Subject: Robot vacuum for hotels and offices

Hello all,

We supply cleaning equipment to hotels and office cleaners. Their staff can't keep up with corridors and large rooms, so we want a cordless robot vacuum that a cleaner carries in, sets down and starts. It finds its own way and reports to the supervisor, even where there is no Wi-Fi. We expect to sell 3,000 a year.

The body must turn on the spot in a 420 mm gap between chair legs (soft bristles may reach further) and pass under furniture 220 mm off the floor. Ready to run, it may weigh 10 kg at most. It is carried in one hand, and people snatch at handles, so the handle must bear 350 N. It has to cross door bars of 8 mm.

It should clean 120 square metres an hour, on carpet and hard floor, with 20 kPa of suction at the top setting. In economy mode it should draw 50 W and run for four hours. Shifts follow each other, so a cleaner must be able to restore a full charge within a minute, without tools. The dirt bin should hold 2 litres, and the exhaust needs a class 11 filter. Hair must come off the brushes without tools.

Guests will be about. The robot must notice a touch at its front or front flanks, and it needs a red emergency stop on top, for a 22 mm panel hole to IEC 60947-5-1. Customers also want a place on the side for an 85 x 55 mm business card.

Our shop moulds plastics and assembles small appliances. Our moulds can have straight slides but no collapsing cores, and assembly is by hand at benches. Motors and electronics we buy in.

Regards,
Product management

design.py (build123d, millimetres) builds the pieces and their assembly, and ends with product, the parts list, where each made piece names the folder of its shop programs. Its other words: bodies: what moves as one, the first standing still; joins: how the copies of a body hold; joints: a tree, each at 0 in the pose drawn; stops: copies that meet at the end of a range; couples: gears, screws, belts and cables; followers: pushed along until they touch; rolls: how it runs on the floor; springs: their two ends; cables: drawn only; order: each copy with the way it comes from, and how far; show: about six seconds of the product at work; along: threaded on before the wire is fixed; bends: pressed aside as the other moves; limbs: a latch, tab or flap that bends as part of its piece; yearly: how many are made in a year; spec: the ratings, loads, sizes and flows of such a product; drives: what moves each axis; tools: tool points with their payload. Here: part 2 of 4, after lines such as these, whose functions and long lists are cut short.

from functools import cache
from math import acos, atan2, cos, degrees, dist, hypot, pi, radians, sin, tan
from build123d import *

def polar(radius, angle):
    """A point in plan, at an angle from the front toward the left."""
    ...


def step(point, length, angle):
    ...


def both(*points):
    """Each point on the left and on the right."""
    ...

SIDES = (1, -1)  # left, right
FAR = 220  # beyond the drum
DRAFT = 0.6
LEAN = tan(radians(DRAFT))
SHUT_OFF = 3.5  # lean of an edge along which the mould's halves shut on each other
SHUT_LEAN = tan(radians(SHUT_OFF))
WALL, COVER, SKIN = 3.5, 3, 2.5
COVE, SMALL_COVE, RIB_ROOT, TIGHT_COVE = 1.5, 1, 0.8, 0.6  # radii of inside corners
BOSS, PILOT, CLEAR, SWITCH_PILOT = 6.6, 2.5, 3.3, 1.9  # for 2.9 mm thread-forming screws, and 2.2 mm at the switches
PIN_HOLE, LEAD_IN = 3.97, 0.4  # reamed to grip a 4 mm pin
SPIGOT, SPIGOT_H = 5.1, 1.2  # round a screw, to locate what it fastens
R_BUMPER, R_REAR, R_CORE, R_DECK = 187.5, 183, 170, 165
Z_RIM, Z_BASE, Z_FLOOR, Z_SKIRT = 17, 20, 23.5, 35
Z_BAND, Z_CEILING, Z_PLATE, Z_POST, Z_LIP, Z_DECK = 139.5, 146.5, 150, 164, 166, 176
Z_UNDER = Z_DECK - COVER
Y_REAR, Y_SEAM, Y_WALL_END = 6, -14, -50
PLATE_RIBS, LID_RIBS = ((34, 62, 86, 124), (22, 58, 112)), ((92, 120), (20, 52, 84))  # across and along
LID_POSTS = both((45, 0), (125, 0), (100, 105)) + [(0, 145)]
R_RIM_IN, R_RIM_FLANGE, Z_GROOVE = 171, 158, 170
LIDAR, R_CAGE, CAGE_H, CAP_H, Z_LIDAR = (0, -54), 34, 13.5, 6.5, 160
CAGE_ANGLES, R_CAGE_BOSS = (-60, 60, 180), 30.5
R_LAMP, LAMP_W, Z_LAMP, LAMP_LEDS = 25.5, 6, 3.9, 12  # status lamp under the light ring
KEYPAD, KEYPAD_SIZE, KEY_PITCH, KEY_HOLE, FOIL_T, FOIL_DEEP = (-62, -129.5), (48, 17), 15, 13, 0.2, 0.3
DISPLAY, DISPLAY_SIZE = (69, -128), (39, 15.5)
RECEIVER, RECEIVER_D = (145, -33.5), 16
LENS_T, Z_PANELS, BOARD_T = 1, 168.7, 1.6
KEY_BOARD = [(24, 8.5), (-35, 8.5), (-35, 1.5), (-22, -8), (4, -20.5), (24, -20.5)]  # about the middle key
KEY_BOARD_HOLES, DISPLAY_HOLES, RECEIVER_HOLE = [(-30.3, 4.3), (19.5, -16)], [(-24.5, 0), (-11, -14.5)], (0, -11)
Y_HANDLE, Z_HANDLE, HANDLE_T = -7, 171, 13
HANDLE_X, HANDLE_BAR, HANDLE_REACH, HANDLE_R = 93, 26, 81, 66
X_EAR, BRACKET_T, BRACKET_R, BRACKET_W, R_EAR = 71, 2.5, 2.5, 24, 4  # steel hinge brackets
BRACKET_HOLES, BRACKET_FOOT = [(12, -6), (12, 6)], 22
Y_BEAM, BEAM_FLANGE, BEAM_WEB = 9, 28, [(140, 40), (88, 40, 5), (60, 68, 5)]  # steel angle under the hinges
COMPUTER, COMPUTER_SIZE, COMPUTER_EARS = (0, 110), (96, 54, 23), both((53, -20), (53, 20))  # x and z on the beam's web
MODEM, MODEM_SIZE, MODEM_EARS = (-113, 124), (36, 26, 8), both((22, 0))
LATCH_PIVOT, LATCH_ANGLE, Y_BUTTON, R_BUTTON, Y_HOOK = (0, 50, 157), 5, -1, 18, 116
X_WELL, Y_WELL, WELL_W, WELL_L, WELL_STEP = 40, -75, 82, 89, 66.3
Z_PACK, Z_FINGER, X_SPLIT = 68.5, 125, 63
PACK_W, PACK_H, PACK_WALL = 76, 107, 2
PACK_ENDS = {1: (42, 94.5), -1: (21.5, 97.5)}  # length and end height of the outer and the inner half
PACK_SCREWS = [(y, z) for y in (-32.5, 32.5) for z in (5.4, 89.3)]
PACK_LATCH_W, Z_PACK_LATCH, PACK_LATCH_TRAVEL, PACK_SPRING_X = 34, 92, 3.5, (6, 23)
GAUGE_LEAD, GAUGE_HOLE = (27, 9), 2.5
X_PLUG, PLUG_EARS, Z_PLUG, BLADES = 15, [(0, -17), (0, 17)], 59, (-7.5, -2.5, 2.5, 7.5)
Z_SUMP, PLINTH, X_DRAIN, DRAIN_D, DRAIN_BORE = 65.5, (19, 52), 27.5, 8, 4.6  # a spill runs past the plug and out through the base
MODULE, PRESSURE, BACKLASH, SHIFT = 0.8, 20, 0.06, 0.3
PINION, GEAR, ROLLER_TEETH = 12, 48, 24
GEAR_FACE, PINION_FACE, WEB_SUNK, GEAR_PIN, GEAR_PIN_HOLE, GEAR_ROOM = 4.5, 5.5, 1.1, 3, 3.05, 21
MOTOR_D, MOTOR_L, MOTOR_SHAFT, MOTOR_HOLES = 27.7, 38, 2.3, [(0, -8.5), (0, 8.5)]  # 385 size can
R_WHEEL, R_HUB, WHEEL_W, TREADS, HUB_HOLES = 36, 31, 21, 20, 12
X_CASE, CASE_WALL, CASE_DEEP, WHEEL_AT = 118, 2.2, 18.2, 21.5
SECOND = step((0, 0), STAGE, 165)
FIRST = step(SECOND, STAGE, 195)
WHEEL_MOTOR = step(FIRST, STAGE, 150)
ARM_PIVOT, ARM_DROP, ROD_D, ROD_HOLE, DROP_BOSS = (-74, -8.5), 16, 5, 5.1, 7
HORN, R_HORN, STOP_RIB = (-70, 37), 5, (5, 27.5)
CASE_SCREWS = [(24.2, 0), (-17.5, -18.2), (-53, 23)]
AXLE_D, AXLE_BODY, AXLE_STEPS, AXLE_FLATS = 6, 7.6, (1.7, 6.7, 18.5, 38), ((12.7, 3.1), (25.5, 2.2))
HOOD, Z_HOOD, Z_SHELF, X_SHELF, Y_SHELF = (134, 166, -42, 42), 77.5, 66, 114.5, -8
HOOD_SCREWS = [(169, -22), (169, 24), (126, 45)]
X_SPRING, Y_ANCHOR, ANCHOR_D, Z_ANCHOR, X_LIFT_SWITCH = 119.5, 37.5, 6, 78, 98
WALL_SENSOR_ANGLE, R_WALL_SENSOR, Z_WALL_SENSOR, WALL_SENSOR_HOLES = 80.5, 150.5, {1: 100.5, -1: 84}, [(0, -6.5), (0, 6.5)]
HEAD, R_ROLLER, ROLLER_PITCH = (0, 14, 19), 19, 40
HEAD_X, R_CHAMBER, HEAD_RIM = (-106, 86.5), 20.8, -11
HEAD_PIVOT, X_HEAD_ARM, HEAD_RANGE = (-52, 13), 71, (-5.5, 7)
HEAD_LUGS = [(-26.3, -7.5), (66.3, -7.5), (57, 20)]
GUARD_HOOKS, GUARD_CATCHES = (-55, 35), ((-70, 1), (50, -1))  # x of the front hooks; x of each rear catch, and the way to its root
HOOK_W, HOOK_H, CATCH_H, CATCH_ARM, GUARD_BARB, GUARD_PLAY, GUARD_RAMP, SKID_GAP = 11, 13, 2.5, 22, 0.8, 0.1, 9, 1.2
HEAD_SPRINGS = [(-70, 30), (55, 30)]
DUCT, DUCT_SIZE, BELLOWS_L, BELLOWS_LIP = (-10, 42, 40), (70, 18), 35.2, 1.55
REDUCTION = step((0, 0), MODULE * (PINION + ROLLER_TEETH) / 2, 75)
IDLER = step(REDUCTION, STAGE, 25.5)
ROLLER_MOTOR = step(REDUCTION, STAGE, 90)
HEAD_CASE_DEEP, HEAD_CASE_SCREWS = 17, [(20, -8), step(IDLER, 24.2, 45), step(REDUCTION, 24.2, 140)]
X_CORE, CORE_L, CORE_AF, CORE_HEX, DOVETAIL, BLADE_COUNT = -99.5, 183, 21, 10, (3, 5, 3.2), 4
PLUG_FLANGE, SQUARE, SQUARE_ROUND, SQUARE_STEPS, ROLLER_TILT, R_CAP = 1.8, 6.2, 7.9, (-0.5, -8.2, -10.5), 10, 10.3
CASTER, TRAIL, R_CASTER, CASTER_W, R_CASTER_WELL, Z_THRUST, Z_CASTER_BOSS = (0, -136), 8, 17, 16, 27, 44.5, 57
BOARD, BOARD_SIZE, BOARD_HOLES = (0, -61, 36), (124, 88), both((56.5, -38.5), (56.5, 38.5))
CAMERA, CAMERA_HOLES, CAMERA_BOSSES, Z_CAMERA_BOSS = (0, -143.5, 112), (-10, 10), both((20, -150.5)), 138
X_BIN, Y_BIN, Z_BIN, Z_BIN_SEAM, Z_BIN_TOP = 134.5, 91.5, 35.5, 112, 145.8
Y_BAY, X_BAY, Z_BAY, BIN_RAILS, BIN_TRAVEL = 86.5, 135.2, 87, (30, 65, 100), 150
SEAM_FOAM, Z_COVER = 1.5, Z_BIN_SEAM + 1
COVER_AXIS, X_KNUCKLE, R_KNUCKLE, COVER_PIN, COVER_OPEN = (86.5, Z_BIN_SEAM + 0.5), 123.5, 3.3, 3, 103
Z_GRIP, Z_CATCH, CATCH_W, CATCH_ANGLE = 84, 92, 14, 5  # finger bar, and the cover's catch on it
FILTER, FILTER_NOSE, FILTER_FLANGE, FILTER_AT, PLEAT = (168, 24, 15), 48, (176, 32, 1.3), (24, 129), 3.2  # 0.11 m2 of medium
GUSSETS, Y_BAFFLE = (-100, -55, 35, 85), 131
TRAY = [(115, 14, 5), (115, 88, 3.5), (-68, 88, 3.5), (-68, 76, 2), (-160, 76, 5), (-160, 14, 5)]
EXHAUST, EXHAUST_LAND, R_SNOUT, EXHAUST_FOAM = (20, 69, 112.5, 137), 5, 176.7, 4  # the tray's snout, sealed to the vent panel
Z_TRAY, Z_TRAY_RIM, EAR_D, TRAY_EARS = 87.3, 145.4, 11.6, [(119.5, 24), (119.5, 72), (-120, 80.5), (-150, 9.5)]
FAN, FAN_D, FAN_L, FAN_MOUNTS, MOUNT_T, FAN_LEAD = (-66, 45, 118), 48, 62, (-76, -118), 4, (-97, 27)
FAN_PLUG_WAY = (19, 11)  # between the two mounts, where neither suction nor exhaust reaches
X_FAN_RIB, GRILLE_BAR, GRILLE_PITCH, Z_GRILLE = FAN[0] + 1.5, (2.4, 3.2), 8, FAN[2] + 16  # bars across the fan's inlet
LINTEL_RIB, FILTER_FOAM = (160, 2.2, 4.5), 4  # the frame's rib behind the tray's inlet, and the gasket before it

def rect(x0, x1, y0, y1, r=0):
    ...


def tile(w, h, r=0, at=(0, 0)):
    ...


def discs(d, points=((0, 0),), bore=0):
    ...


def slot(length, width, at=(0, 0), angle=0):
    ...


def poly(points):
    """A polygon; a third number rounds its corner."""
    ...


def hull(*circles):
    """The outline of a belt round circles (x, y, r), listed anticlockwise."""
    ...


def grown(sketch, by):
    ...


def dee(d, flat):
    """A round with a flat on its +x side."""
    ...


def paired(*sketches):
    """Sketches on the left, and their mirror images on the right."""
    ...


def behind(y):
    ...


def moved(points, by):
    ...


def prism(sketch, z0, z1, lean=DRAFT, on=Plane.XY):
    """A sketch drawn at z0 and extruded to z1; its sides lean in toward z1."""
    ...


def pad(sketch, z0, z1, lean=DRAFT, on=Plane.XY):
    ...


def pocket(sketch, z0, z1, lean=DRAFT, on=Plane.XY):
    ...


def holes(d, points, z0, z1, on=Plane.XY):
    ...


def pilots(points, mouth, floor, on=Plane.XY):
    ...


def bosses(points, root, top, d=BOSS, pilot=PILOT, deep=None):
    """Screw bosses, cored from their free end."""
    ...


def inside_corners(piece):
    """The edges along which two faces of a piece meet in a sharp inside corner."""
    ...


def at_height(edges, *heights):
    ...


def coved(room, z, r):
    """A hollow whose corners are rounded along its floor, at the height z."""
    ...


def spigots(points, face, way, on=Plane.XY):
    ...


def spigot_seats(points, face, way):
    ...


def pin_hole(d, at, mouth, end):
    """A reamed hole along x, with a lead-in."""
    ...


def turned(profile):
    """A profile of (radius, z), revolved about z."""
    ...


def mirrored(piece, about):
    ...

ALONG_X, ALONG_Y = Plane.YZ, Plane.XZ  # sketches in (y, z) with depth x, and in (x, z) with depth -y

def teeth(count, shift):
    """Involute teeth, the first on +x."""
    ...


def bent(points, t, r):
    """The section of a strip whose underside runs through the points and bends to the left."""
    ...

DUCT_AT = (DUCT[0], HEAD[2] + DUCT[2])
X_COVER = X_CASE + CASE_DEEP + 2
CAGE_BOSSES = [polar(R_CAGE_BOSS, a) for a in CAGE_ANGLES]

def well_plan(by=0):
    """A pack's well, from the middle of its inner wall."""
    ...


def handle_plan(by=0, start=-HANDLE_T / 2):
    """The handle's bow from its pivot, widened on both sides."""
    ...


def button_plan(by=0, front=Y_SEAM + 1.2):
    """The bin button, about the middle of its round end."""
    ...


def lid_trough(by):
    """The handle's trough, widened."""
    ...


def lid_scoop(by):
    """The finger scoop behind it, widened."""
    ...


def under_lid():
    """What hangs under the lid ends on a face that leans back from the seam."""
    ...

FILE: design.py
def make_lid():
    with BuildPart() as p:
        plan = discs(2 * R_DECK) & behind(Y_SEAM + 0.2)
        pad(plan, Z_UNDER, Z_DECK, 0)
        fillet(p.edges().group_by(Axis.Z)[-1].filter_by(GeomType.CIRCLE), 0.8)
        pad(discs(2 * R_DECK), Z_UNDER, Z_GROOVE)
        add(coved(prism(discs(2 * R_DECK - 4.6), Z_GROOVE, Z_UNDER), Z_UNDER, SMALL_COVE), mode=Mode.SUBTRACT)
        add(prism(behind(Y_SEAM + 0.2), Z_GROOVE, Z_DECK, 0), mode=Mode.INTERSECT)
        add(lid_trough(SKIN) & under_lid())
        add(lid_trough(0), mode=Mode.SUBTRACT)
        fillet(inside_corners(p.part), SMALL_COVE)
        add((lid_scoop(SKIN) & under_lid()) - lid_trough(1))
        add(lid_scoop(0), mode=Mode.SUBTRACT)
        for side in SIDES:  # ways for the hinge brackets
            pocket(rect(side * (HANDLE_X - HANDLE_BAR - 0.4), side * (HANDLE_X + 0.4), Y_SEAM - 1, Y_HANDLE + BRACKET_W / 2 + 0.6), Z_DECK, Z_PLATE, 0)
        pocket(Pos(0, Y_BUTTON) * button_plan(0.6, Y_SEAM - 2), Z_UNDER, Z_DECK, 0)
        bosses(LID_POSTS, Z_UNDER, Z_POST)
        ribs = paired(*(rect(LID_RIBS[1][0] - 0.9, FAR, y - 0.9, y + 0.9) for y in LID_RIBS[0]), *(rect(x - 0.9, x + 0.9, LID_RIBS[0][0], FAR) for x in LID_RIBS[1]))
        pad(ribs & discs(2 * R_RIM_FLANGE - 4), Z_UNDER, Z_UNDER - 7)
        for at in both((9, LATCH_PIVOT[1])):  # keepers over the latch's trunnions
            pad(tile(2.6, 3.8, at=at), Z_HANDLE - HANDLE_T / 2 - SKIN, LATCH_PIVOT[2] + 2.2)
    return p.part


def hinge_slot(side):
    """A slot for a hinge bracket; its roof stops the raised handle."""
    out, end = HANDLE_T / 2 + 1, HANDLE_REACH - HANDLE_R
    section = poly([(-out, -out), (end - 1.2, -out), (end - 1.6, R_EAR), (-3.8, R_EAR), (-3.9, out), (-out, out)])
    return prism(section, 0, side * FAR, 0, ALONG_X) & prism(rect(side * (X_EAR - 0.4), side * (X_EAR + BRACKET_T + 0.4), -FAR, FAR), -out, out)


def handle_ends():
    """The bow's ends are round about the pivot."""
    return prism(discs(HANDLE_T + 0.1) + tile(FAR, HANDLE_T + 0.1, at=(FAR / 2, 0)), -FAR, FAR, 0, ALONG_X)


def make_handle(drilled=True):
    with BuildPart() as p:
        half = HANDLE_T / 2
        for way in (1, -1):
            pad(handle_plan(0, -half - 4), 0, way * half, 1.5)
        fillet([e for e in p.edges() if abs(e.center().Z) > half - 0.01 and e.center().Y > -half], 2.2)
        add(handle_ends(), mode=Mode.INTERSECT)
        corner = (HANDLE_X - HANDLE_R, HANDLE_REACH - HANDLE_R)
        ribs = tile(2.2, FAR)
        for side in SIDES:
            ribs += [Pos(side * corner[0], corner[1]) * Rot(0, 0, 90 - side * a) * rect(0, FAR, -1.1, 1.1) for a in (0, 30, 60, 90)]
            ribs += rect(side * (HANDLE_X - HANDLE_BAR), side * (X_EAR + BRACKET_T + 3.5), -half, corner[1])
        pocket(handle_plan(-3.4, -3) - ribs, -half, half - COVER, 1)
        fillet(inside_corners(p.part), COVE)
        add([hinge_slot(side) for side in SIDES], mode=Mode.SUBTRACT)
        if drilled:
            for side in SIDES:
                pin_hole(PIN_HOLE, (0, 0), side * HANDLE_X, 0)
    return p.part


EAR_H, EAR_HOLE = Z_HANDLE - Z_PLATE, 4.1
EAR = [(-BRACKET_W / 2, 0), (BRACKET_W / 2, 0), (BRACKET_W / 2, 13, 1), (R_EAR, 13, 1), (R_EAR, EAR_H + R_EAR, R_EAR - 0.1), (-R_EAR, EAR_H + R_EAR, R_EAR - 0.1), (-R_EAR, 13, 1), (-BRACKET_W / 2, 13, 1)]


def make_handle_bracket():
    with BuildPart() as p:
        extrude(ALONG_Y * bent([(0, EAR_H + R_EAR + 1), (0, 0), (BRACKET_FOOT, 0)], BRACKET_T, BRACKET_R), BRACKET_W / 2, both=True)
        add(prism(poly(EAR), -1, BRACKET_FOOT + 1, 0, ALONG_X), mode=Mode.INTERSECT)
        holes(EAR_HOLE, [(0, EAR_H)], 0, BRACKET_T, ALONG_X)
        holes(4, BRACKET_HOLES, 0, BRACKET_T)
    return p.part


BEAM_HOLES = [(Y_BEAM - y, x) for x, y in both(*moved(BRACKET_HOLES, (X_EAR, Y_HANDLE)))]
WEB_SCREWS = moved(COMPUTER_EARS, COMPUTER) + moved(MODEM_EARS, MODEM)
BEAM_TAPS = [(-x, Z_CEILING - z) for x, z in WEB_SCREWS]
BEAM_OUTLINE = [(BEAM_WEB[0][0], 0), *BEAM_WEB, *((-y, *rest) for y, *rest in BEAM_WEB[::-1]), (-BEAM_WEB[0][0], 0)]


def make_cross_beam():
    """Spreads the handle's load, and carries and cools the computer. Drawn lying on its flange."""
    with BuildPart() as p:
        extrude(ALONG_Y * bent([(0, BEAM_WEB[-1][1] + 1), (0, 0), (BEAM_FLANGE, 0)], BRACKET_T, BRACKET_R), BEAM_WEB[0][0], both=True)
        add(prism(poly(BEAM_OUTLINE), -1, BEAM_FLANGE + 1, 0, ALONG_X), mode=Mode.INTERSECT)
        holes(4.5, BEAM_HOLES, 0, BRACKET_T)
        holes(2.5, BEAM_TAPS, 0, BRACKET_T, ALONG_X)
    return p.part


def make_bin_latch():
    """A rocker: the button at one end, the hook at the other."""
    with BuildPart() as p:
        button, hook, top = Y_BUTTON - LATCH_PIVOT[1], Y_HOOK - LATCH_PIVOT[1], Z_DECK + 1 - LATCH_PIVOT[2]
        pad(Pos(0, button) * button_plan(0.1), -1.5, top)
        fillet(p.edges().group_by(Axis.Z)[-1], 0.8)
        pad(rect(-7, 7, button, hook + 6.5), -1.5, 1.5, 0)
        pocket(Pos(0, button) * button_plan(-1.9), -1.5, top - 2)
        bosses([(0, button)], top - 2, top - 6, 7.4, 4)
        pad(discs(4), -11, 11, 0, ALONG_X)
        tip = Z_BIN_TOP - 2.8 - LATCH_PIVOT[2]
        face = [(hook + 0.15, tip), (hook + 0.9, tip)]
        ribs = poly([(button + R_BUTTON, -1.5), (-12, -5.5), (hook + 0.05, -5.5), *face, (hook + 6.4, tip + 3.3), (hook + 6.5, -1.5)])  # they end in the hook's ramp
        web = poly([(hook, -1.5), *face, (hook + 2.4, tip + 0.9), (hook + 2.5, -1.5)])
        add([prism(ribs, -8, 8, 0, ALONG_X) & prism(paired(rect(4.7, 7, -FAR, FAR)), -1.5, tip), prism(web, -5, 5, 0, ALONG_X)])
    return p.part


def make_lidar_cage():
    with BuildPart() as p:
        add(turned([(24.5, -1.2), (R_CAGE, -1.2), (R_CAGE - 0.04, 1.2), (R_CAGE - 1, 2), (28, 2), (27.5, 0.8), (24.5, 0)]))
        for angle in CAGE_ANGLES:
            sector = Rot(0, 0, angle - 90) * rect(20, 40, -3.2, 3.2)
            pad(discs(2 * R_CAGE - 1.4, bore=59) & sector, 1, CAGE_H)
            pad(discs(2 * R_CAGE - 5, bore=59.6) & grown(sector, -0.5), CAGE_H, CAGE_H + 2, 0)  # locates the cap
        bosses(CAGE_BOSSES, -1.2, Z_POST - Z_DECK)
    return p.part


def make_lidar_cap():
    with BuildPart() as p:
        add(turned([(0, 2.2), (29, 2.2), (29.1, 3), (R_CAGE - 2.4, 3), (R_CAGE - 2.35, 0), (R_CAGE, 0), (R_CAGE - 0.06, CAP_H - 1.2), (R_CAGE - 1.2, CAP_H), (R_CAGE - 1.9, CAP_H), (R_CAGE - 1.95, CAP_H - 1),
                    (20.6, CAP_H - 1), (20.5, CAP_H - 2), (0, CAP_H - 2)]))
        pocket(discs(2 * R_LAMP + LAMP_W + 0.8, bore=2 * R_LAMP - LAMP_W - 0.8), CAP_H - 1, Z_LAMP, 3)
        holes(5.6, [(0, R_LAMP)], Z_LAMP, 0)  # passes the lamp's plug
        pad(tile(29, 29, 11).rotate(Axis.Z, 45), CAP_H - 2, CAP_H - 0.8, 0)  # pad for the badge
    return p.part


def make_light_ring():
    with BuildPart() as p:
        add(turned([(21, 0), (R_CAGE - 2.15, 0), (R_CAGE - 2.2, 1.8, 0.6), (21.1, 1.8, 0.6)]))
    return p.part


def sheet(outline, t):
    with BuildPart() as p:
        extrude(outline, t, dir=(0, 0, 1))
    return p.part


def make_key_overlay():
    return sheet(slot(*KEYPAD_SIZE), FOIL_T)


def make_display_lens():
    return sheet(tile(*DISPLAY_SIZE, 2), LENS_T)


def make_receiver_lens():
    return sheet(discs(RECEIVER_D), LENS_T)


def make_key_board():
    return sheet(poly(KEY_BOARD) - discs(3.2, KEY_BOARD_HOLES), BOARD_T)


def make_main_board():
    return sheet(tile(*BOARD_SIZE) - discs(3.2, BOARD_HOLES), BOARD_T)


CAMERA_BRACKET_T, CAMERA_BRACKET_W, CAMERA_BRACKET_LEGS = 1.5, 52, (14, 43)
CAMERA_BRACKET_HOLES = [(CAMERA[1] + CAMERA_BRACKET_T - y, x) for x, y in CAMERA_BOSSES], [(0, Z_CAMERA_BOSS - CAMERA[2] + z) for z in CAMERA_HOLES]


def make_camera_bracket():
    """Drawn lying on its flange, which bears up against the frame."""
    with BuildPart() as p:
        t = CAMERA_BRACKET_T
        extrude(ALONG_Y * bent([(0, CAMERA_BRACKET_LEGS[1]), (0, 0), (CAMERA_BRACKET_LEGS[0], 0)], t, t), CAMERA_BRACKET_W / 2, both=True)
        holes(3.4, CAMERA_BRACKET_HOLES[0], 0, t)
        holes(3.4, CAMERA_BRACKET_HOLES[1], 0, t, ALONG_X)
    return p.part


# ---- Packs
def well_body(by):
    with BuildPart() as p:
        pad(well_plan(by), Z_LIP - 0.2, Z_SUMP - by * 1.25)
        pocket(rect(WELL_STEP + by - 0.6, FAR, -FAR, FAR), Z_SUMP - 5, Z_FINGER - by)
        pocket(grown(tile(*PLINTH, 5, (X_PLUG, 0)), -by), Z_SUMP - 5, Z_PACK - by * 1.25)
    return p.part


def latch_notch():
    """The latch's nose goes in here, under the deck."""
    return prism(rect(-6, 2, -12.3, 12.3), Z_LIP, Z_PACK + Z_PACK_LATCH - 0.5, SHUT_OFF)


def make_pack_well():
    with BuildPart() as p:
        add(well_body(2))
        pad(well_plan(3.6), Z_LIP - 0.2, Z_PLATE)
        add(well_body(0), mode=Mode.SUBTRACT)
        fillet([e for e in inside_corners(p.part) if e.center().Z < Z_PLATE - 1], SMALL_COVE)  # not under the collar, which seats on the frame
        for way in SIDES:  # guides for the pack
            pad(rect(X_SPLIT - X_WELL - 1.3, X_SPLIT - X_WELL + 1.3, way * (PACK_W / 2 + 0.2), way * (WELL_W / 2 + 0.7)), Z_SUMP, Z_FINGER)
            pad(tile(30, 2, at=(47, way * 25)), Z_SUMP, Z_PACK)  # it stands on these and on the plug's plinth
        pad(discs(DRAIN_D, [(X_DRAIN, 0)]), Z_SUMP - SKIN, Z_BASE + 1)
        pocket(discs(DRAIN_BORE, [(X_DRAIN, 0)]), Z_SUMP, Z_BASE + 1)
        add(latch_notch(), mode=Mode.SUBTRACT)
        pocket(tile(12.4, 24.4, at=(X_PLUG, 0)), Z_PACK, Z_PACK - SKIN, 0)
        bosses(moved(PLUG_EARS, (X_PLUG, 0)), Z_PACK - SKIN, Z_PLUG, deep=8.2)
    return p.part


def pack_body(way, inset=0):
    """One half of a pack as a solid, from the split."""
    length, height = PACK_ENDS[way]
    slope = (PACK_H - height) / length
    ridge = PACK_H - inset * hypot(1, slope)
    with BuildPart() as p:
        pad(rect(-PACK_W / 2 + inset, PACK_W / 2 - inset, inset, FAR), 0, way * (length - inset), on=ALONG_X)
        pocket(poly([(0, ridge), (way * 50, ridge - 50 * slope), (way * 50, FAR + 1), (0, FAR + 1)]), -50, 50, 0, ALONG_Y)
        if not inset:
            fillet([e for e in p.edges() if abs(e.center().X) > 0.1], 2.5)
    return p.part


def pack_bosses(r, way):
    """Screw bosses that fill the corners of a half."""
    corners = [hull((y, z, r), (y * 1.11, z + (-3.4 if z < 50 else 0), 1.2)).face() for y, z in PACK_SCREWS]
    return prism(Sketch(corners), 0, way * PACK_ENDS[way][0], -DRAFT, ALONG_X) & pack_body(way, 1)


def make_pack_shell(drilled=True):
    with BuildPart() as p:
        length = PACK_ENDS[1][0]
        add(pack_body(1))
        add(pack_body(1, PACK_WALL), mode=Mode.SUBTRACT)
        fillet(inside_corners(p.part), SMALL_COVE)
        add(prism(rect(-26, 26, 62, 91, 4), length, length - 4, 10, ALONG_X) & pack_body(1))
        pocket(rect(-24, 24, 64, 88, 2), length, length - 2, 10, ALONG_X)  # finger grip
        add(pack_bosses(4.4, 1))
        pocket(discs(7, PACK_SCREWS), length, SKIN, on=ALONG_X)
        holes(CLEAR, PACK_SCREWS, 0, SKIN, ALONG_X)
        pocket(tile(PACK_LATCH_W + 0.6, 30, at=(0, Z_PACK_LATCH + 15)), 0, 2 + PACK_LATCH_TRAVEL, on=ALONG_X)
        seat, z = PACK_SPRING_X[1], Z_PACK_LATCH + 1.5
        add(prism(rect(-1.1, 1.1, z - 3.5, PACK_H), length, seat, on=ALONG_X) & pack_body(1, 1))
        pad(rect(-0.85, 0.85, z - 2, z + 2), seat, seat - 3, 0, ALONG_X)
        if drilled:
            holes(GAUGE_HOLE, [GAUGE_LEAD], PACK_H, PACK_H - 14)
    return p.part


def socket_notch():
    """Takes the socket, through the floor of a pack's back."""
    return prism(rect(-12.15, 12.15, 0, PACK_WALL + 0.8), -16.2, 0, -SHUT_OFF, ALONG_X)


def make_pack_back():
    with BuildPart() as p:
        length, w, z = PACK_ENDS[-1][0], PACK_LATCH_W / 2 + 0.3, Z_PACK_LATCH
        add(pack_body(-1))
        add(pack_body(-1, PACK_WALL), mode=Mode.SUBTRACT)
        fillet(inside_corners(p.part), SMALL_COVE)
        add(pack_bosses(3.3, -1))
        pilots(PACK_SCREWS, 0, -length + PACK_WALL + 1, ALONG_X)
        guides = rect(-w - 3, w + 3, z - 2.1, z - 0.1) + rect(w - 0.2, w + 2, z + 2.6, PACK_H) + rect(-w - 2, -w + 0.2, z + 2.6, PACK_H)
        add(prism(guides, -length + 1, 0, on=ALONG_X) & pack_body(-1, 1))
        pocket(rect(-w + 0.1, w - 0.1, z - 0.1, FAR), -length - 1, 0, 0, ALONG_X)
        add(socket_notch(), mode=Mode.SUBTRACT)
        pad(paired(rect(14.8, 16.8, 1, 6.6) + rect(12.3, 16.8, 4.6, 6.6)), -length + 1, 0, on=ALONG_X)  # rails that keep it off the cells
    return p.part


def make_pack_latch():
    with BuildPart() as p:
        w, z, back, front = PACK_LATCH_W / 2, Z_PACK_LATCH, PACK_SPRING_X[0], 0.5 - PACK_ENDS[-1][0]
        roof = lambda x, under=0: (x, PACK_H + 0.8 + (x - 0.5) * 0.43 - under)
        pad(rect(front, back, -w, w, 1.5), z, PACK_H + 2)
        add(prism(poly([(front - 1, z), (back + 1, z), (back + 1, z + 9.5), (2.05, z + 9.5), (2, PACK_H + 0.8), roof(0.5), roof(front - 1)]), -w - 1, w + 1, 0, ALONG_Y), mode=Mode.INTERSECT)
        pocket(poly([roof(front + 2.2, 1.6), roof(-2, 1.6), roof(-1.5, -1), roof(front + 2, -1)]), -w + 2, w - 2, 0, ALONG_Y)  # dish for the thumb
        add(prism(rect(front + 2, back - 2, -w + 2, w - 2), z, PACK_H) & prism(poly([(front, z), (back, z), (back, z + 7.5), (0.05, z + 7.5), roof(0, 3.4), roof(front, 3.4)]), -w, w, 0, ALONG_Y), mode=Mode.SUBTRACT)
        for way in SIDES:
            pad(rect(front + PACK_WALL - 0.5, 0, way * (w - 1), way * (w + 2.3)), z, z + 2.4, 0)
        catch = Z_LIP - 0.4 - Z_PACK
        pad(poly([(front + 1, catch), (front - 4, catch), (front - 4, catch - 0.8), (front, z + 0.4), (front + 1, z + 0.4)]), -11, 11, 0, ALONG_Y)
        pad(rect(back - 1, back + 3, -1.4, 1.4), z, z + 3, 0)
    return p.part


# ---- Bin and fan tray
def bin_plan(by=0):
    with BuildSketch() as s:
        add(discs(2 * (R_REAR + by)) & rect(-X_BIN - by, X_BIN + by, Y_BIN - by, FAR))
        fillet(s.vertices(), max(4.5 + by, COVE + 1))
    return s.sketch


def duct(by=0, at=(0, 0)):
    return tile(DUCT_SIZE[0] + 2 * by, DUCT_SIZE[1] + 2 * by, 5 + by, at)


def bin_inlet():
    return prism(duct(0, DUCT_AT), -Y_BIN - 5, 0, 0, ALONG_Y)


def filter_window():
    return prism(tile(FILTER[0] - 0.1, FILTER[1] - 0.1, 3, FILTER_AT), -Y_BIN - 5, 0, 0, ALONG_Y)


def catch_window():
    return prism(rect(-CATCH_W / 2 - 0.5, CATCH_W / 2 + 0.5, Z_CATCH - 0.1, Z_CATCH + 6.5), -R_REAR + 1, -FAR, 0, ALONG_Y)


def knuckles(offsets, width, root, parting):
    """Hinge eyes on the bin's front wall, each on a web that runs to the height of its root."""
    web = poly([(COVER_AXIS[0], parting), (Y_BIN + 1.5, parting), (Y_BIN + 1.5, root)])
    eye = prism(hull((*COVER_AXIS, R_KNUCKLE), (Y_BIN + 1.5, root, 1)) + web, -FAR, FAR, 0, ALONG_X)
    plan = paired(*(tile(width, 30, at=(X_KNUCKLE + x, Y_BIN)) for x in offsets))
    return eye & (prism(plan, parting, parting + 10) + prism(plan, parting, parting - 10))


def bin_room(by):
    """What lies within the tub by a depth; the dent at the rear is the finger grip."""
    return prism(bin_plan(-by), Z_BIN_SEAM, Z_BIN + by) - prism(rect(-36 - by, 36 + by, 167 - by, FAR, 3 + by), Z_BIN - 1, 104 + by)


EYE_W, EYE_PITCH = 3.2, 7.8
X_EYE = X_KNUCKLE + (EYE_PITCH + EYE_W) / 2
Y_TONGUE = R_REAR + 0.3
TONGUE_BACK = [(Y_TONGUE + 2.7, Z_CATCH - 7.8), (Y_TONGUE + 0.25, Z_CATCH - 4), (Y_TONGUE, Z_COVER)]

def make_bin_tub(drilled=True):
    with BuildPart() as p:
        add(bin_room(0))
        pad(discs(2 * R_REAR - 0.2, bore=2 * (R_REAR - COVER)) & tile(76, 2 * FAR) & behind(0), 105, Z_GRIP)
        room = bin_room(COVER)
        add(room, mode=Mode.SUBTRACT)
        fillet([e for e in inside_corners(p.part) if room.distance_to(e @ 0.5) < 0.01], COVE)
        gusset = poly([(Y_BIN + 2, Z_BIN + 1), (Y_BIN + 30, Z_BIN + 1), (Y_BIN + 8, Z_BIN_SEAM - 2), (Y_BIN + 2, Z_BIN_SEAM - 2)])  # holds the flat wall against the vacuum
        add(prism(Sketch([tile(3.2, 2 * FAR, at=(x, 0)).face() for x in GUSSETS]), Z_BIN + 1, Z_BIN_SEAM) & prism(gusset, -FAR, FAR, 0, ALONG_X))
        fillet([e for e in inside_corners(p.part) if e.center().Y < Y_BAFFLE], SMALL_COVE)  # roots of the gussets
        pad(poly([(R_REAR - 1, Z_CATCH), (R_REAR + 1.6, Z_CATCH), (R_REAR + 1.6, Z_CATCH + 0.6), (R_REAR - 1, Z_CATCH + 6)]), -CATCH_W / 2, CATCH_W / 2, 0, ALONG_X)
        add(knuckles((-EYE_PITCH / 2, EYE_PITCH / 2), EYE_W, Z_BIN_SEAM - 6, Z_BIN_SEAM))
        add(bin_inlet(), mode=Mode.SUBTRACT)
        for side in SIDES if drilled else ():
            pin_hole(COVER_PIN - 0.03, COVER_AXIS, side * X_EYE, side * (X_KNUCKLE - EYE_PITCH))
    return p.part


def make_bin_cover(drilled=True):
    """Hinged at the front; a thumb lifts the tongue at the rear off its barb."""
    with BuildPart() as p:
        pad(bin_plan(), Z_COVER, Z_BIN_TOP)
        keeper = rect(-8.5, 8.5, Y_HOOK - 0.1, Y_HOOK + 8, 1)  # for the latch's hook
        add(prism(bin_plan(-COVER), Z_COVER, Z_BIN_TOP - COVER) - prism(grown(keeper, 2), Z_BIN_TOP, Z_BIN_TOP - 5.5), mode=Mode.SUBTRACT)
        fillet(at_height(inside_corners(p.part), Z_BIN_TOP - COVER), SMALL_COVE)
        pocket(keeper, Z_BIN_TOP, Z_BIN_TOP - 3.4)
        pad(tile(FILTER[0], 2.2, at=(FILTER_AT[0], Y_BAFFLE)), Z_BIN_TOP - COVER, Z_COVER)  # stops the dirt that the flap has turned along the floor and up the rear wall
        y, z, w = Y_TONGUE, Z_CATCH - 4, CATCH_W - 1
        tongue = poly([(y - 1.6, Z_COVER + 11), (y + 1.5, Z_COVER + 8), (y + 1.6, Z_COVER), (y + 1.85, z + 0.5), (y + 4, z - 3), *TONGUE_BACK, (y - 1.6, Z_COVER)])
        add(prism(tongue, -w, w, 0, ALONG_X) & (prism(tile(2 * w, 30, at=(0, y)), Z_COVER, Z_BIN_TOP) + prism(tile(2 * w, 30, at=(0, y)), Z_COVER, Z_GRIP - 1, 0)))
        pocket(rect(-w, w, R_REAR - 5, R_REAR - 2.2), Z_COVER, Z_COVER + 9)
        add(catch_window(), mode=Mode.SUBTRACT)
        add(knuckles((0,), EYE_PITCH - EYE_W - 0.6, Z_COVER + 6, Z_COVER))
        add(filter_window(), mode=Mode.SUBTRACT)
        if drilled:
            holes(COVER_PIN + 0.1, [COVER_AXIS], -FAR, FAR, ALONG_X)
    return p.part


def tray_windows():
    return [prism(tile(FILTER[0] + 1.6, FILTER[1] + 1.6, 3.8, FILTER_AT), -TRAY[1][1] + 5, -FAR, 0, ALONG_Y), prism(rect(*EXHAUST, 3), TRAY[-1][0] + 5, -FAR, -DRAFT, ALONG_X)]


def snout(bore, d):
    """The exhaust's duct as a solid, between two diameters of the drum."""
    return prism(grown(rect(*EXHAUST, 3), EXHAUST_LAND), TRAY[-1][0] + 4, -FAR, on=ALONG_X) & prism(discs(d, bore=bore), 0, FAR, 0)


TRAY_ROOM = grown(poly([(x, y, 5) for x, y, _ in TRAY[:3]] + TRAY[3:]), -SKIN)


def make_fan_tray():
    with BuildPart() as p:
        pad(poly(TRAY), Z_TRAY_RIM, Z_TRAY)
        add(snout(0, 2 * R_SNOUT))
        pad(discs(EAR_D, TRAY_EARS), Z_TRAY_RIM - SKIN, Z_TRAY_RIM, 0)
        pad(discs(6, TRAY_EARS), Z_TRAY_RIM, Z_CEILING, 0)
        holes(CLEAR, TRAY_EARS, Z_TRAY_RIM - SKIN, Z_CEILING)
        add(coved(prism(TRAY_ROOM, Z_TRAY_RIM, Z_TRAY + SKIN), Z_TRAY + SKIN, COVE), mode=Mode.SUBTRACT)
        cradle = prism(hull((*FAN[1:], FAN_D / 2 + 1), (FAN[1], FAR, FAN_D / 2 + 2.5)), -FAR, 0, 0, ALONG_X)
        for x in (x + way * (MOUNT_T / 2 + 1.2) for x in FAN_MOUNTS for way in SIDES):
            add(prism(tile(2.4, 59.5, at=(x, FAN[1])), Z_TRAY + SKIN, Z_TRAY_RIM - 1) - cradle)
        pad(tile(GRILLE_BAR[0], 2 * GRILLE_PITCH, at=(X_FAN_RIB, FAN[1])), Z_TRAY + SKIN, FAN[2] - 14.5)  # takes the fan's thrust
        for k in (-1, 0, 1):  # the grille keeps fingers from the impeller while the bin is out
            pad(tile(*GRILLE_BAR, at=(X_FAN_RIB, FAN[1] + k * GRILLE_PITCH)), Z_TRAY + SKIN, Z_GRILLE)
        pad(tile(DUCT_SIZE[0] - 6, 2, at=(DUCT[0], Y_BAY - 0.2)), Z_TRAY, DUCT_AT[1] + DUCT_SIZE[1] / 2 + 4)  # shuts the bellows in its notch
        for window in tray_windows():
            add(window, mode=Mode.SUBTRACT)
        pocket(tile(*FAN_PLUG_WAY, 2, FAN_LEAD), Z_TRAY, Z_TRAY + SKIN, 0)
        bosses(moved(HEAD_SPRINGS, HEAD), Z_TRAY, Z_TRAY - 5, 9.4, 6)
    return p.part


MOUNT = (57.8, Z_TRAY + SKIN - FAN[2], Z_CEILING + 0.6 - FAN[2])  # squeezed all round: it parts the suction from the exhaust
FAN_MOUNT = poly([*both((MOUNT[0] / 2, MOUNT[2])), *((side * MOUNT[0] / 2, MOUNT[1], COVE) for side in SIDES[::-1])]) - discs(FAN_D - 0.6)
TRAY_GASKET = grown(poly(TRAY), 1) - grown(poly(TRAY), -SKIN)
BIN_FLAP = tile(DUCT_SIZE[0] + 8, DUCT_SIZE[1] + 14, 3, (0, 3))  # keeps the dirt in
SILENCER = rect(-155, -130, 19, 71, 3)
FILTER_GASKET = tile(*FILTER_FLANGE[:2], 3) - tile(*FILTER[:2], 3)


def make_fan_mount():
    return sheet(FAN_MOUNT, MOUNT_T)


def make_tray_gasket():
    return sheet(TRAY_GASKET, 1.5)


def make_bin_flap():
    return sheet(BIN_FLAP, 1)


def make_silencer():
    return sheet(SILENCER, 8)


def make_cover_gasket():
    return sheet(bin_plan() - bin_plan(-COVER), SEAM_FOAM)


def make_exhaust_seal():
    with BuildPart() as p:
        add(snout(2 * R_SNOUT, 2 * (R_SNOUT + EXHAUST_FOAM)))
        add(tray_windows()[1], mode=Mode.SUBTRACT)
    return p.part


def make_filter_gasket():
    return sheet(FILTER_GASKET, FILTER_FOAM)


# ---- Gears
def gear_blank(face, hub=12.6):
    """A 48-tooth wheel with a web."""
    with BuildPart() as p:
        pad(teeth(GEAR, -SHIFT), 0, face, 0)
        for z, depth in ((0, WEB_SUNK), (face, face - WEB_SUNK)):
            pocket(discs(31.5, bore=hub), z, depth, 10)
    return p.part


def make_step_gear():
    with BuildPart() as p:
        add(gear_blank(GEAR_FACE))
        pad(teeth(PINION, SHIFT), GEAR_FACE, GEAR_FACE + PINION_FACE, 0)
        holes(GEAR_PIN + 0.15, [(0, 0)], 0, GEAR_FACE + PINION_FACE)
        pocket(discs(10.4, bore=6.6), 0, 2.4, 2)
    return p.part


REDUCTION_BORE, REDUCTION_L = discs(GEAR_PIN + 0.05), GEAR_FACE + PINION_FACE


def make_reduction_pinion():
    """It turns at 2600 rpm, and is its own oil-filled bearing."""
    return sheet(teeth(PINION, SHIFT) - REDUCTION_BORE, REDUCTION_L)


def make_reduction_wheel():
    """Pressed onto the pinion's teeth, 0.05 tight."""
    with BuildPart() as p:
        add(gear_blank(GEAR_FACE, 15))
        pocket(teeth(PINION, SHIFT).scale(0.995), 0, GEAR_FACE, 0)
    return p.part


def make_output_gear():
    with BuildPart() as p:
        add(gear_blank(GEAR_FACE + 0.3))
        across = 2 * AXLE_FLATS[0][1] + 0.1
        pocket(discs(AXLE_BODY + 0.1) & tile(across, across), 0, PINION_FACE, 0)
    return p.part


def make_idler_gear():
    with BuildPart() as p:
        add(gear_blank(GEAR_FACE + 0.3))
        holes(GEAR_PIN + 0.15, [(0, 0)], 0, PINION_FACE)
        pocket(discs(10.4, bore=6.6), 0, 2.4, 2)
    return p.part


def make_roller_gear():
    with BuildPart() as p:
        pad(teeth(ROLLER_TEETH, -SHIFT), 6.5, 11.5, 0)
        pad(discs(10), 6.5, 6, 0)
        pad(discs(8.05), 6, 0.8, 0)  # seat of a 688 bearing
        root, land, tip = SQUARE_STEPS  # the square's corners are round, and pass the bearing
        r = SQUARE_ROUND / 2
        pad(discs(SQUARE_ROUND), 0.8, root, 0)
        add(prism(tile(SQUARE, SQUARE), root, tip) & turned([(0, root), (r, root), (r - 0.08, land), (r - 1.5, tip), (0, tip)]))
        pocket(discs(12.8), 11.5, 8.8, 3)
        pocket(discs(3.2), 8.8, land - 0.5)
    return p.part


MOTOR_PINION_L, MOTOR_FLAT = 5, 0.85
PINION_BORE = dee(MOTOR_SHAFT + 0.04, MOTOR_FLAT + 0.02)


def make_motor_pinion():
    with BuildPart() as p:
        pad(teeth(PINION, SHIFT), 0, MOTOR_PINION_L, 0)
        pocket(PINION_BORE, 0, MOTOR_PINION_L, 0)
    return p.part


SEAT_STOCK, CORE_DRAFT = 0.6, 1.5
AXLE_BEARING, AXLE_BORE, ROLLER_BEARING, ROLLER_BORE = 13, 12.992, 16, 15.96  # outer rings of the 686 and the 688, and their seats


def bearing_seat(at, d, mouth, floor, machined):
    """A press seat with a lead-in: cored small, then bored."""
    pocket(discs(round(d) - SEAT_STOCK, at), mouth, floor, CORE_DRAFT)
    pocket(discs(round(d) + 0.5, at), mouth, mouth + (0.7 if floor > mouth else -0.7), 40)
    if machined:
        holes(d, at, mouth, floor)


def motor_seat(at, turn, t):
    holes(10.15, [at], 0, t)
    holes(2.8, [step(at, y, turn + 90) for _, y in MOTOR_HOLES], 0, t)


# ---- Wheel modules
CASE_SEAT, COVER_SEAT = (AXLE_STEPS[1], AXLE_STEPS[0]), (CASE_DEEP, AXLE_STEPS[2] + 5)  # mouth and floor


def case_plan(by):
    return hull((0, 0, GEAR_ROOM + by), (*SECOND, GEAR_ROOM + by), (*WHEEL_MOTOR, 12.5 + by), (*FIRST, GEAR_ROOM + by))


def case_rim():
    return case_plan(CASE_WALL) + discs(BOSS, CASE_SCREWS[:1]) + discs(ROD_D + 5.6, [ARM_PIVOT])


def axle_seat(mouth, floor, outside, machined):
    bearing_seat([(0, 0)], AXLE_BORE, mouth, floor, machined)
    pocket(discs(10), floor, outside, CORE_DRAFT)


def pin_seat(at, mouth, floor):
    """A cored taper whose floor centres the gear pin."""
    pocket(discs(GEAR_PIN_HOLE, [at]), floor, mouth, -DRAFT)


def make_wheel_case(machined=True):
    with BuildPart() as p:
        rib = rect(STOP_RIB[0] - 1.5, STOP_RIB[0] + 1.5, GEAR_ROOM, STOP_RIB[1])  # meets the hood
        pad(case_rim() + rib, 0, CASE_DEEP)
        pad(hull((*HORN, R_HORN), (*WHEEL_MOTOR, 11)), 0, COVER, 0)
        holes(3.5, [HORN], 0, COVER)
        pocket(case_plan(0.1) - discs(BOSS, CASE_SCREWS[:1]) - [hull((x, y, 3.1), (x, y * 1.17, 1.4)) for x, y in CASE_SCREWS[1:]], CASE_DEEP, CASE_WALL)
        pilots(CASE_SCREWS, CASE_DEEP, CASE_WALL)
        pad(discs(17.4), CASE_WALL, AXLE_STEPS[1])
        axle_seat(*CASE_SEAT, 0, machined)  # open at the back for the anvil of the press; the sealed bearing shuts it
        pad(discs(7, [SECOND]), CASE_WALL, 7.7)
        pin_seat(SECOND, 7.7, CASE_WALL)
        pad(discs(DROP_BOSS, [FIRST]), 0, -3.8)  # meets the base when the arm drops
        pad(discs(6, [FIRST]), CASE_WALL, 2.5, 0)
        pin_seat(FIRST, 2.5, -2.3)
        motor_seat(WHEEL_MOTOR, -30, CASE_WALL)
        pocket(discs(ROD_HOLE, [ARM_PIVOT]), 0, CASE_DEEP, -DRAFT)
    return p.part


def make_right_wheel_case():
    return mirrored(make_wheel_case(), Plane.XY)


def make_wheel_cover(machined=True):
    with BuildPart() as p:
        z = CASE_DEEP
        pad(case_rim(), z, z + 2, 0)
        pad(discs(17.4), z + 2, z + 6.6)
        axle_seat(*COVER_SEAT, z + 7, machined)
        pad(discs(6.6, [SECOND]), z + 2, z + 5.4)
        pin_seat(SECOND, z, z + 4.2)
        pad(discs(7, [FIRST]), z, 12.9)
        pin_seat(FIRST, 12.9, z)
        holes(CLEAR, CASE_SCREWS, z, z + 2)
        holes(ROD_HOLE, [ARM_PIVOT], z, z + 2)
    return p.part


def make_right_wheel_cover():
    return mirrored(make_wheel_cover(), Plane.XY)


AXLE_SEAT, AXLE_THREAD, AXLE_PILOT = AXLE_D + 0.006, 9, 10.5


def make_axle():
    with BuildPart() as p:
        z0, z1, z2, z3 = AXLE_STEPS
        r, big = AXLE_SEAT / 2, AXLE_BODY / 2  # seats of two 686 bearings
        add(turned([(0, z0), (r - 0.3, z0), (r, z0 + 0.3), (r, z1), (big, z1), (big, z2), (r, z2), (r, z3 - 0.3), (r - 0.3, z3), (0, z3)]))
        (square, half), (start, flat) = AXLE_FLATS  # a square for the gear, a flat for the wheel
        pocket(discs(2 * AXLE_BODY) - tile(2 * half, 2 * half), square, z2, 0)
        pocket(rect(flat, 5, -5, 5), start, z3, 0)
        holes(3, [(0, 0)], z3, z3 - AXLE_THREAD)
        holes(2.5, [(0, 0)], z3, z3 - AXLE_PILOT)
    return p.part


def make_wheel_hub():
    with BuildPart() as p:
        nose, seat, w = AXLE_FLATS[1][0] - WHEEL_AT, AXLE_STEPS[3] - WHEEL_AT + 0.3, WHEEL_W
        add(turned([(28.7, 0), (R_HUB, 0), (R_HUB + 0.12, w / 2), (R_HUB, w), (7.2, w), (7, seat), (0, seat), (0, nose), (5.4, nose), (5.6, seat - 2.4), (9.4, seat - 2.4), (9.5, w - SKIN), (28.5, w - SKIN)]))
        pad(Sketch([(Rot(0, 0, 360 * (k + 0.5) / 6) * rect(9, 29, -0.9, 0.9)).face() for k in range(6)]), w - SKIN, 9)
        holes(6.5, [step((0, 0), 23, 360 * (k + 0.5) / HUB_HOLES) for k in range(HUB_HOLES)], w, w - SKIN)
        pocket(dee(AXLE_D + 0.12, AXLE_FLATS[1][1] + 0.05), nose, seat, 0)
        pocket(dee(AXLE_D + 0.4, AXLE_FLATS[1][1] + 0.19), nose, nose + 6, 1)  # lead-in
    return p.part


def make_tyre():
    with BuildPart() as p:
        w = WHEEL_W
        add(turned([(R_HUB, 0), (R_WHEEL - 0.15, 0, 1.5), (R_WHEEL, w / 2), (R_WHEEL - 0.15, w, 1.5), (R_HUB, w), (R_HUB + 0.12, w / 2)]))
        for face, turn in ((0, 0.25), (w, 0.75)):  # staggered tread
            pocket(Sketch([(Rot(0, 0, 360 * (k + turn) / TREADS) * rect(R_WHEEL - 1.8, R_WHEEL + 2, -1.6, 1.6)).face() for k in range(TREADS)]), face, w / 2 + (0.8 if face else -0.8), 1)
    return p.part


def hood_body(by):
    """The hood as a solid, or its hollow. The corner under the shelf is tighter, to clear the arm's stop rib."""
    arch, shelf = prism(grown(rect(*HOOD, 5), -by), Z_FLOOR, Z_HOOD - by), prism(grown(rect(X_SHELF, HOOD[0] + 12, Y_SHELF - 8, HOOD[3], 5), -by), Z_FLOOR, Z_SHELF - by)
    return coved(arch, Z_HOOD - by, COVE) + coved(shelf, Z_SHELF - by, TIGHT_COVE) if by == SKIN else arch + shelf


def hood_mouth():
    """Where the arm passes through the hood."""
    return prism(rect(90, X_COVER + 2.1, -60, Y_SHELF - 0.5), Z_SHELF + 1.5, Z_FLOOR - 1, -SHUT_OFF)


WALL_SENSOR_BOSSES = [step(polar(R_WALL_SENSOR, WALL_SENSOR_ANGLE), y, WALL_SENSOR_ANGLE) for _, y in WALL_SENSOR_HOLES]


def make_wheel_hood(side=1):
    with BuildPart() as p:
        add(hood_body(0))
        ties = [(HOOD[1] - 1.6, y) if x > HOOD[1] else (x, HOOD[3] - 1.6) for x, y in HOOD_SCREWS]
        pad(Sketch([hull((*at, BOSS / 2), (*tie, 2)).face() for at, tie in zip(HOOD_SCREWS, ties)]), Z_FLOOR, Z_FLOOR + 9)
        add(hood_body(SKIN), mode=Mode.SUBTRACT)
        add(hood_mouth(), mode=Mode.SUBTRACT)
        spigots(HOOD_SCREWS, Z_FLOOR, -1)
        holes(PILOT, HOOD_SCREWS, Z_FLOOR - SPIGOT_H, Z_FLOOR + 7.5)
        bosses(WALL_SENSOR_BOSSES, Z_HOOD, Z_WALL_SENSOR[side], deep=Z_WALL_SENSOR[side] - Z_HOOD + 1.3)  # each sensor stands at the height of its window
        bosses([(X_SPRING, Y_ANCHOR)], Z_SHELF, Z_ANCHOR, ANCHOR_D, deep=9.6)  # a washer keeps the spring's hook on it
    return p.part


def make_right_wheel_hood():
    return mirrored(make_wheel_hood(-1), Plane.YZ)


# ---- Caster
Z_FORK, STEM_HOLE = 2 * R_CASTER + 1.5, 5
X_CHEEK = CASTER_W / 2 + 3.7 - (Z_FORK - R_CASTER) * LEAN  # at the axle


def make_caster_fork(drilled=True):
    with BuildPart() as p:
        x = CASTER_W / 2 + 0.4
        for side in SIDES:
            pad(rect(side * x, side * (x + 3.3), -7, TRAIL + 5), Z_FORK, R_CASTER - 4.5)
        add(prism(poly([(-7, Z_FORK), (TRAIL - 4, R_CASTER - 4.5, 3), (TRAIL + 4.7, R_CASTER - 4.5, 3), (TRAIL + 5, Z_FORK)]), -20, 20, 0, ALONG_X), mode=Mode.INTERSECT)
        pad(rect(-x - 3.3, x + 3.3, -7, TRAIL + 5), Z_FORK, Z_FORK + SKIN, 0)
        pad(discs(10), Z_FORK + SKIN, Z_THRUST - 1.5)
        holes(STEM_HOLE if drilled else STEM_HOLE - 0.4, [(0, 0)], Z_FORK, Z_THRUST)
        if drilled:
            pin_hole(PIN_HOLE, (TRAIL, R_CASTER), X_CHEEK, -20)
    return p.part


def make_caster_wheel():
    with BuildPart() as p:
        w = CASTER_W / 2
        half = [(2.13, w), (4.2, w), (4.4, 1.2), (R_CASTER - 3.2, 1.2), (R_CASTER - 3, w), (R_CASTER - 0.7, w, 1.2)]
        add(turned([*half, (R_CASTER, 0), *((r, -z, *rest) for r, z, *rest in half[::-1])]))
    return p.part


Z_CLIP = Z_CASTER_BOSS + 0.3
STEM = [(0, Z_FORK + 0.5), (2.2, Z_FORK + 0.5), (2.52, Z_FORK + 1), (2.52, Z_THRUST - 1.5), (4.8, Z_THRUST - 1.5), (4.8, Z_THRUST), (3, Z_THRUST), (3, Z_CLIP), (2.5, Z_CLIP), (2.5, Z_CLIP + 0.8),
        (3, Z_CLIP + 0.8), (3, Z_CLIP + 2.2), (2.6, Z_CLIP + 2.6), (0, Z_CLIP + 2.6)]


def make_caster_stem():
    """Its lower end is knurled, and pressed into the fork."""
    return turned(STEM)


# ---- Brush head
def chamber(by):
    """The rollers' chamber with the suction hood on it, widened."""
    r, x1, w = R_CHAMBER + by, HEAD_X[1] + (by < SKIN), DUCT_SIZE[0] / 2 + 2.5 + by
    with BuildPart() as p:
        pad(poly([(-r, HEAD_RIM), (ROLLER_PITCH + r, HEAD_RIM), (ROLLER_PITCH + r - 0.35, r, r - 0.4), (0.35 - r, r, r - 0.4)]), HEAD_X[0] - 1, x1, 0, ALONG_X)
        add(prism(rect(HEAD_X[0] + SKIN - by, FAR, -FAR, FAR), HEAD_RIM, 60), mode=Mode.INTERSECT)
        back, top = DUCT[1] - SKIN + by, DUCT[2] + 11.5 + by
        hood = prism(poly([(3 - 1.26 * by - 0.77 * by, 15), (31 - 0.5 * by, top, 5 + by), (back - 0.1, top, 1 + by), (back + 0.3, 15)]), DUCT[0] - w - 1, DUCT[0] + w + 1, 0, ALONG_X)
        add(hood & prism(tile(2 * w + 0.6, 2 * FAR, at=(DUCT[0], 0)), 14, 60))
    return p.part


def cap_plan(by=0):
    return hull((0, 0, R_CAP + by), (-5, HEAD_RIM + 2, 2 + by), (5, HEAD_RIM + 2, 2 + by))


def cap_notches():
    return prism(Sketch([hull((y, 0, R_CAP + 0.1), (y, -20, R_CAP + 0.1 + 20 * SHUT_LEAN)).face() for y in (0, ROLLER_PITCH)]), HEAD_X[0] - 2, HEAD_X[0] + 4, 0, ALONG_X)


def head_port():
    return prism(duct(0, (DUCT[0], DUCT[2])), -DUCT[1] + 4, -DUCT[1] - 7, -DRAFT, ALONG_Y)


TOE = Z_FLOOR - HEAD[2] + 16 * sin(radians(HEAD_RANGE[1]))  # meets the base when the head is up
ARM_UNDERSIDE = [(-R_CHAMBER - 6, HEAD_RIM), (-R_CHAMBER - 10, HEAD_PIVOT[1] - 5), (HEAD_PIVOT[0] - 10, HEAD_PIVOT[1] - 5), (HEAD_PIVOT[0] - 12, TOE), (HEAD_PIVOT[0] - 16, TOE)]
LUG_L, X_ARM_FACE = 9, X_HEAD_ARM - 1.8 + (HEAD_PIVOT[1] - HEAD_RIM) * LEAN
Y_HOOK_LEDGE, Y_CATCH_LEDGE = -R_CHAMBER - SKIN - 1.2, ROLLER_PITCH + R_CHAMBER + SKIN + 1.5


def make_brush_housing(drilled=True):
    with BuildPart() as p:
        add(chamber(SKIN))
        fillet(inside_corners(p.part), COVE)
        arm = poly([(1.5, HEAD_RIM), *ARM_UNDERSIDE, (HEAD_PIVOT[0] - 15.8, TOE + 3.5), (HEAD_PIVOT[0] - 4, HEAD_PIVOT[1] + 5, 5), (0.8, R_CHAMBER + SKIN + 0.4)])
        for side in SIDES:
            add(prism(arm, side * (X_HEAD_ARM - 3), side * (X_HEAD_ARM + 3), 0, ALONG_X) & prism(tile(3.6, FAR, at=(side * X_HEAD_ARM, 0)), HEAD_RIM, 30))
        for y, z in HEAD_LUGS:  # for the gear case
            way = 1 if y > 0 else -1
            lug = poly([(y + way * 3.5, z - 3.5 if z < 0 else z - 11), (y + way * 3.3, z + 3.4, 3.2), (y - way * 8, z + 3.4 if z < 0 else z + 1), (y - way * 8, z - 3.5 if z < 0 else z - 11)])
            add(prism(lug, HEAD_X[1] - LUG_L - 1, HEAD_X[1], 0, ALONG_X) & prism(rect(HEAD_X[1] - LUG_L, FAR, -FAR, FAR), z - 11, z + 5))
        for x, (catch, _) in zip(GUARD_HOOKS, GUARD_CATCHES):  # ledges for the guard
            pad(rect(x - 6, x + 6, Y_HOOK_LEDGE, -R_CHAMBER - 0.5), HEAD_RIM, HEAD_RIM + HOOK_H)
            pad(rect(catch - 5, catch + 5, ROLLER_PITCH + R_CHAMBER + 0.5, Y_CATCH_LEDGE), HEAD_RIM, HEAD_RIM + CATCH_H)
        pad(duct(2.05, (DUCT[0], DUCT[2])), -DUCT[1] + 1, -DUCT[1] - 6, on=ALONG_Y)
        room = chamber(0)
        add(room, mode=Mode.SUBTRACT)
        fillet([e for e in inside_corners(p.part) if room.distance_to(e @ 0.5) < 0.01], COVE)
        add(head_port(), mode=Mode.SUBTRACT)
        add(cap_notches(), mode=Mode.SUBTRACT)
        spigots(HEAD_LUGS, HEAD_X[1], 1, ALONG_X)
        holes(PILOT, HEAD_LUGS, HEAD_X[1] + SPIGOT_H, HEAD_X[1] - LUG_L + 1.2, ALONG_X)
        bosses(HEAD_SPRINGS, R_CHAMBER + SKIN, R_CHAMBER + SKIN + 5, 9.4, 6)
        if drilled:
            for side in SIDES:
                pin_hole(PIN_HOLE, HEAD_PIVOT, side * X_ARM_FACE, side * FAR)
    return p.part


ROLLER_AXES = [(0, 0), (ROLLER_PITCH, 0)]
ROLLER_SEAT, CAP_SEAT = (6.2, 1), (0, 5.7)  # mouth and floor


def head_case_plan(by):
    return hull((*ROLLER_AXES[0], 11.4 + by), (*ROLLER_AXES[1], 11.4 + by), (*IDLER, GEAR_ROOM + by), (*ROLLER_MOTOR, 11.5 + by), (*REDUCTION, GEAR_ROOM + by))


def head_case_rim():
    return head_case_plan(CASE_WALL) + discs(BOSS, HEAD_CASE_SCREWS[1:])


def make_roller_case(machined=True):
    with BuildPart() as p:
        pad(head_case_rim(), 0, HEAD_CASE_DEEP)
        pad(hull((*HEAD_LUGS[0], 3.5), (*HEAD_LUGS[1], 3.5), (*HEAD_LUGS[2], 5.5), (*REDUCTION, 22)), 0, SKIN, 0)
        x, y = HEAD_CASE_SCREWS[0]
        screw_bosses = prism(discs(BOSS, HEAD_CASE_SCREWS[1:]) + hull((x, y, 3.1), (x, y - 4, 1.6)), HEAD_CASE_DEEP, SKIN, -DRAFT)
        add(coved(prism(head_case_plan(0.1), HEAD_CASE_DEEP, SKIN), SKIN, TIGHT_COVE) - screw_bosses, mode=Mode.SUBTRACT)
        pilots(HEAD_CASE_SCREWS, HEAD_CASE_DEEP, SKIN)
        holes(CLEAR, HEAD_LUGS, 0, SKIN)
        spigot_seats(HEAD_LUGS, 0, 1)
        pad(discs(20.4, ROLLER_AXES) + discs(7, [REDUCTION, IDLER]) + [rect(x - 1, x + 1, -12, -9) for x, _ in ROLLER_AXES], SKIN, 6.2)
        bearing_seat(ROLLER_AXES, ROLLER_BORE, *ROLLER_SEAT, machined)
        holes(13, ROLLER_AXES, 0, 1)
        holes(GEAR_PIN_HOLE, [REDUCTION, IDLER], 6.2, 1)
        motor_seat(ROLLER_MOTOR, -90, SKIN)
    return p.part


def make_roller_cover():
    with BuildPart() as p:
        z = HEAD_CASE_DEEP
        pad(head_case_rim(), z, z + 2, 0)
        pad(discs(7, [REDUCTION, IDLER]), z + 2, z + 5.4)
        pad(discs(7, [IDLER]), z, 11.8)
        pad(discs(6, [REDUCTION]), z, z - 0.3, 0)
        holes(GEAR_PIN_HOLE, [REDUCTION, IDLER], 11, z + 4.2)
        holes(CLEAR, HEAD_CASE_SCREWS, z, z + 2)
    return p.part


def hexagon(across):
    return [step((0, 0), across / 2 / cos(pi / 6), 60 * k) for k in range(6)]


def turn_all(points, count):
    return [step((0, 0), hypot(x, y), degrees(atan2(y, x)) + 360 * k / count) for k in range(count) for x, y in points]


def dovetail(play):
    r, (mouth, floor, deep) = CORE_AF / 2, DOVETAIL
    return [(r, -mouth / 2 + play), (r - deep + play, -floor / 2 + play), (r - deep + play, floor / 2 - play), (r, mouth / 2 - play)]


CORE_SECTION = turn_all([(CORE_AF / 2, -4.2), *dovetail(0), (CORE_AF / 2, 4.2)], BLADE_COUNT)
BLADE_SECTION = [*dovetail(0.1), (R_ROLLER, 0.5), (R_ROLLER, -0.5)]


def make_roller_core():
    return sheet(poly(CORE_SECTION) - poly(hexagon(CORE_HEX)), CORE_L)


def make_roller_blade():
    return sheet(poly(BLADE_SECTION), CORE_L)


def make_bristle_strip():
    return sheet(poly([*dovetail(0.1), (R_ROLLER - 0.1, 1.8), (R_ROLLER, 0), (R_ROLLER - 0.1, -1.8)]), CORE_L)


def roller_plug(length=9):
    with BuildPart() as p:
        pad(discs(CORE_AF + 0.2), 0, PLUG_FLANGE, 0)
        pad(poly(hexagon(CORE_HEX + 0.08)), 0, -3, 0)
        pad(poly(hexagon(CORE_HEX + 0.08)), -3, -length)
    return p.part


DRIVE_PLUG_L = 10.5


def make_drive_plug():
    """Hard TPU inside the aluminium core: it grips the square without play, and gives when the roller swings down."""
    with BuildPart() as p:
        add(roller_plug(DRIVE_PLUG_L))
        add(turned([(0, -DRIVE_PLUG_L), (CORE_AF / 2 + 0.5, -DRIVE_PLUG_L), (CORE_AF / 2 + 0.5, 0.8), (4.5, PLUG_FLANGE), (0, PLUG_FLANGE)]), mode=Mode.INTERSECT)
        pocket(tile(SQUARE - 0.04, SQUARE - 0.04) & discs(SQUARE_ROUND), PLUG_FLANGE, 2 - DRIVE_PLUG_L)
        pocket(discs(SQUARE_ROUND + 0.6), PLUG_FLANGE, PLUG_FLANGE - 1.3, 45)
    return p.part


def make_idle_plug():
    with BuildPart() as p:
        add(roller_plug())
        pad(discs(10), PLUG_FLANGE, 3, 0)
        pad(discs(8.05), 3, 8, 0)  # seat of a 688 bearing
        chamfer(p.edges().group_by(Axis.Z)[-1], 0.4)
        pocket(discs(4.6), -9, 6)
    return p.part


def make_roller_cap(machined=True):
    """Holds the idle bearing, and lifts out with the roller."""
    with BuildPart() as p:
        pad(cap_plan(), 0, 7.6)
        pad(discs(2 * R_CAP + 4) & behind(HEAD_RIM), 0, 1.3, 0)
        bearing_seat([(0, 0)], ROLLER_BORE, *CAP_SEAT, machined)
        holes(13, [(0, 0)], 5.7, 6.3)
    return p.part


Z_GUARD, Y_GUARD = HEAD_RIM - SKIN, (Y_HOOK_LEDGE - 3.5, ROLLER_PITCH + R_CHAMBER + SKIN)
X_GUARD = (HEAD_X[0] - 3.5, HEAD_X[1] - 0.3)


def hook_window(x):
    """Under a front hook, for the steel that forms its barb."""
    return rect(x - HOOK_W / 2, x + HOOK_W / 2, Y_HOOK_LEDGE - GUARD_PLAY, Y_HOOK_LEDGE + 2.5)
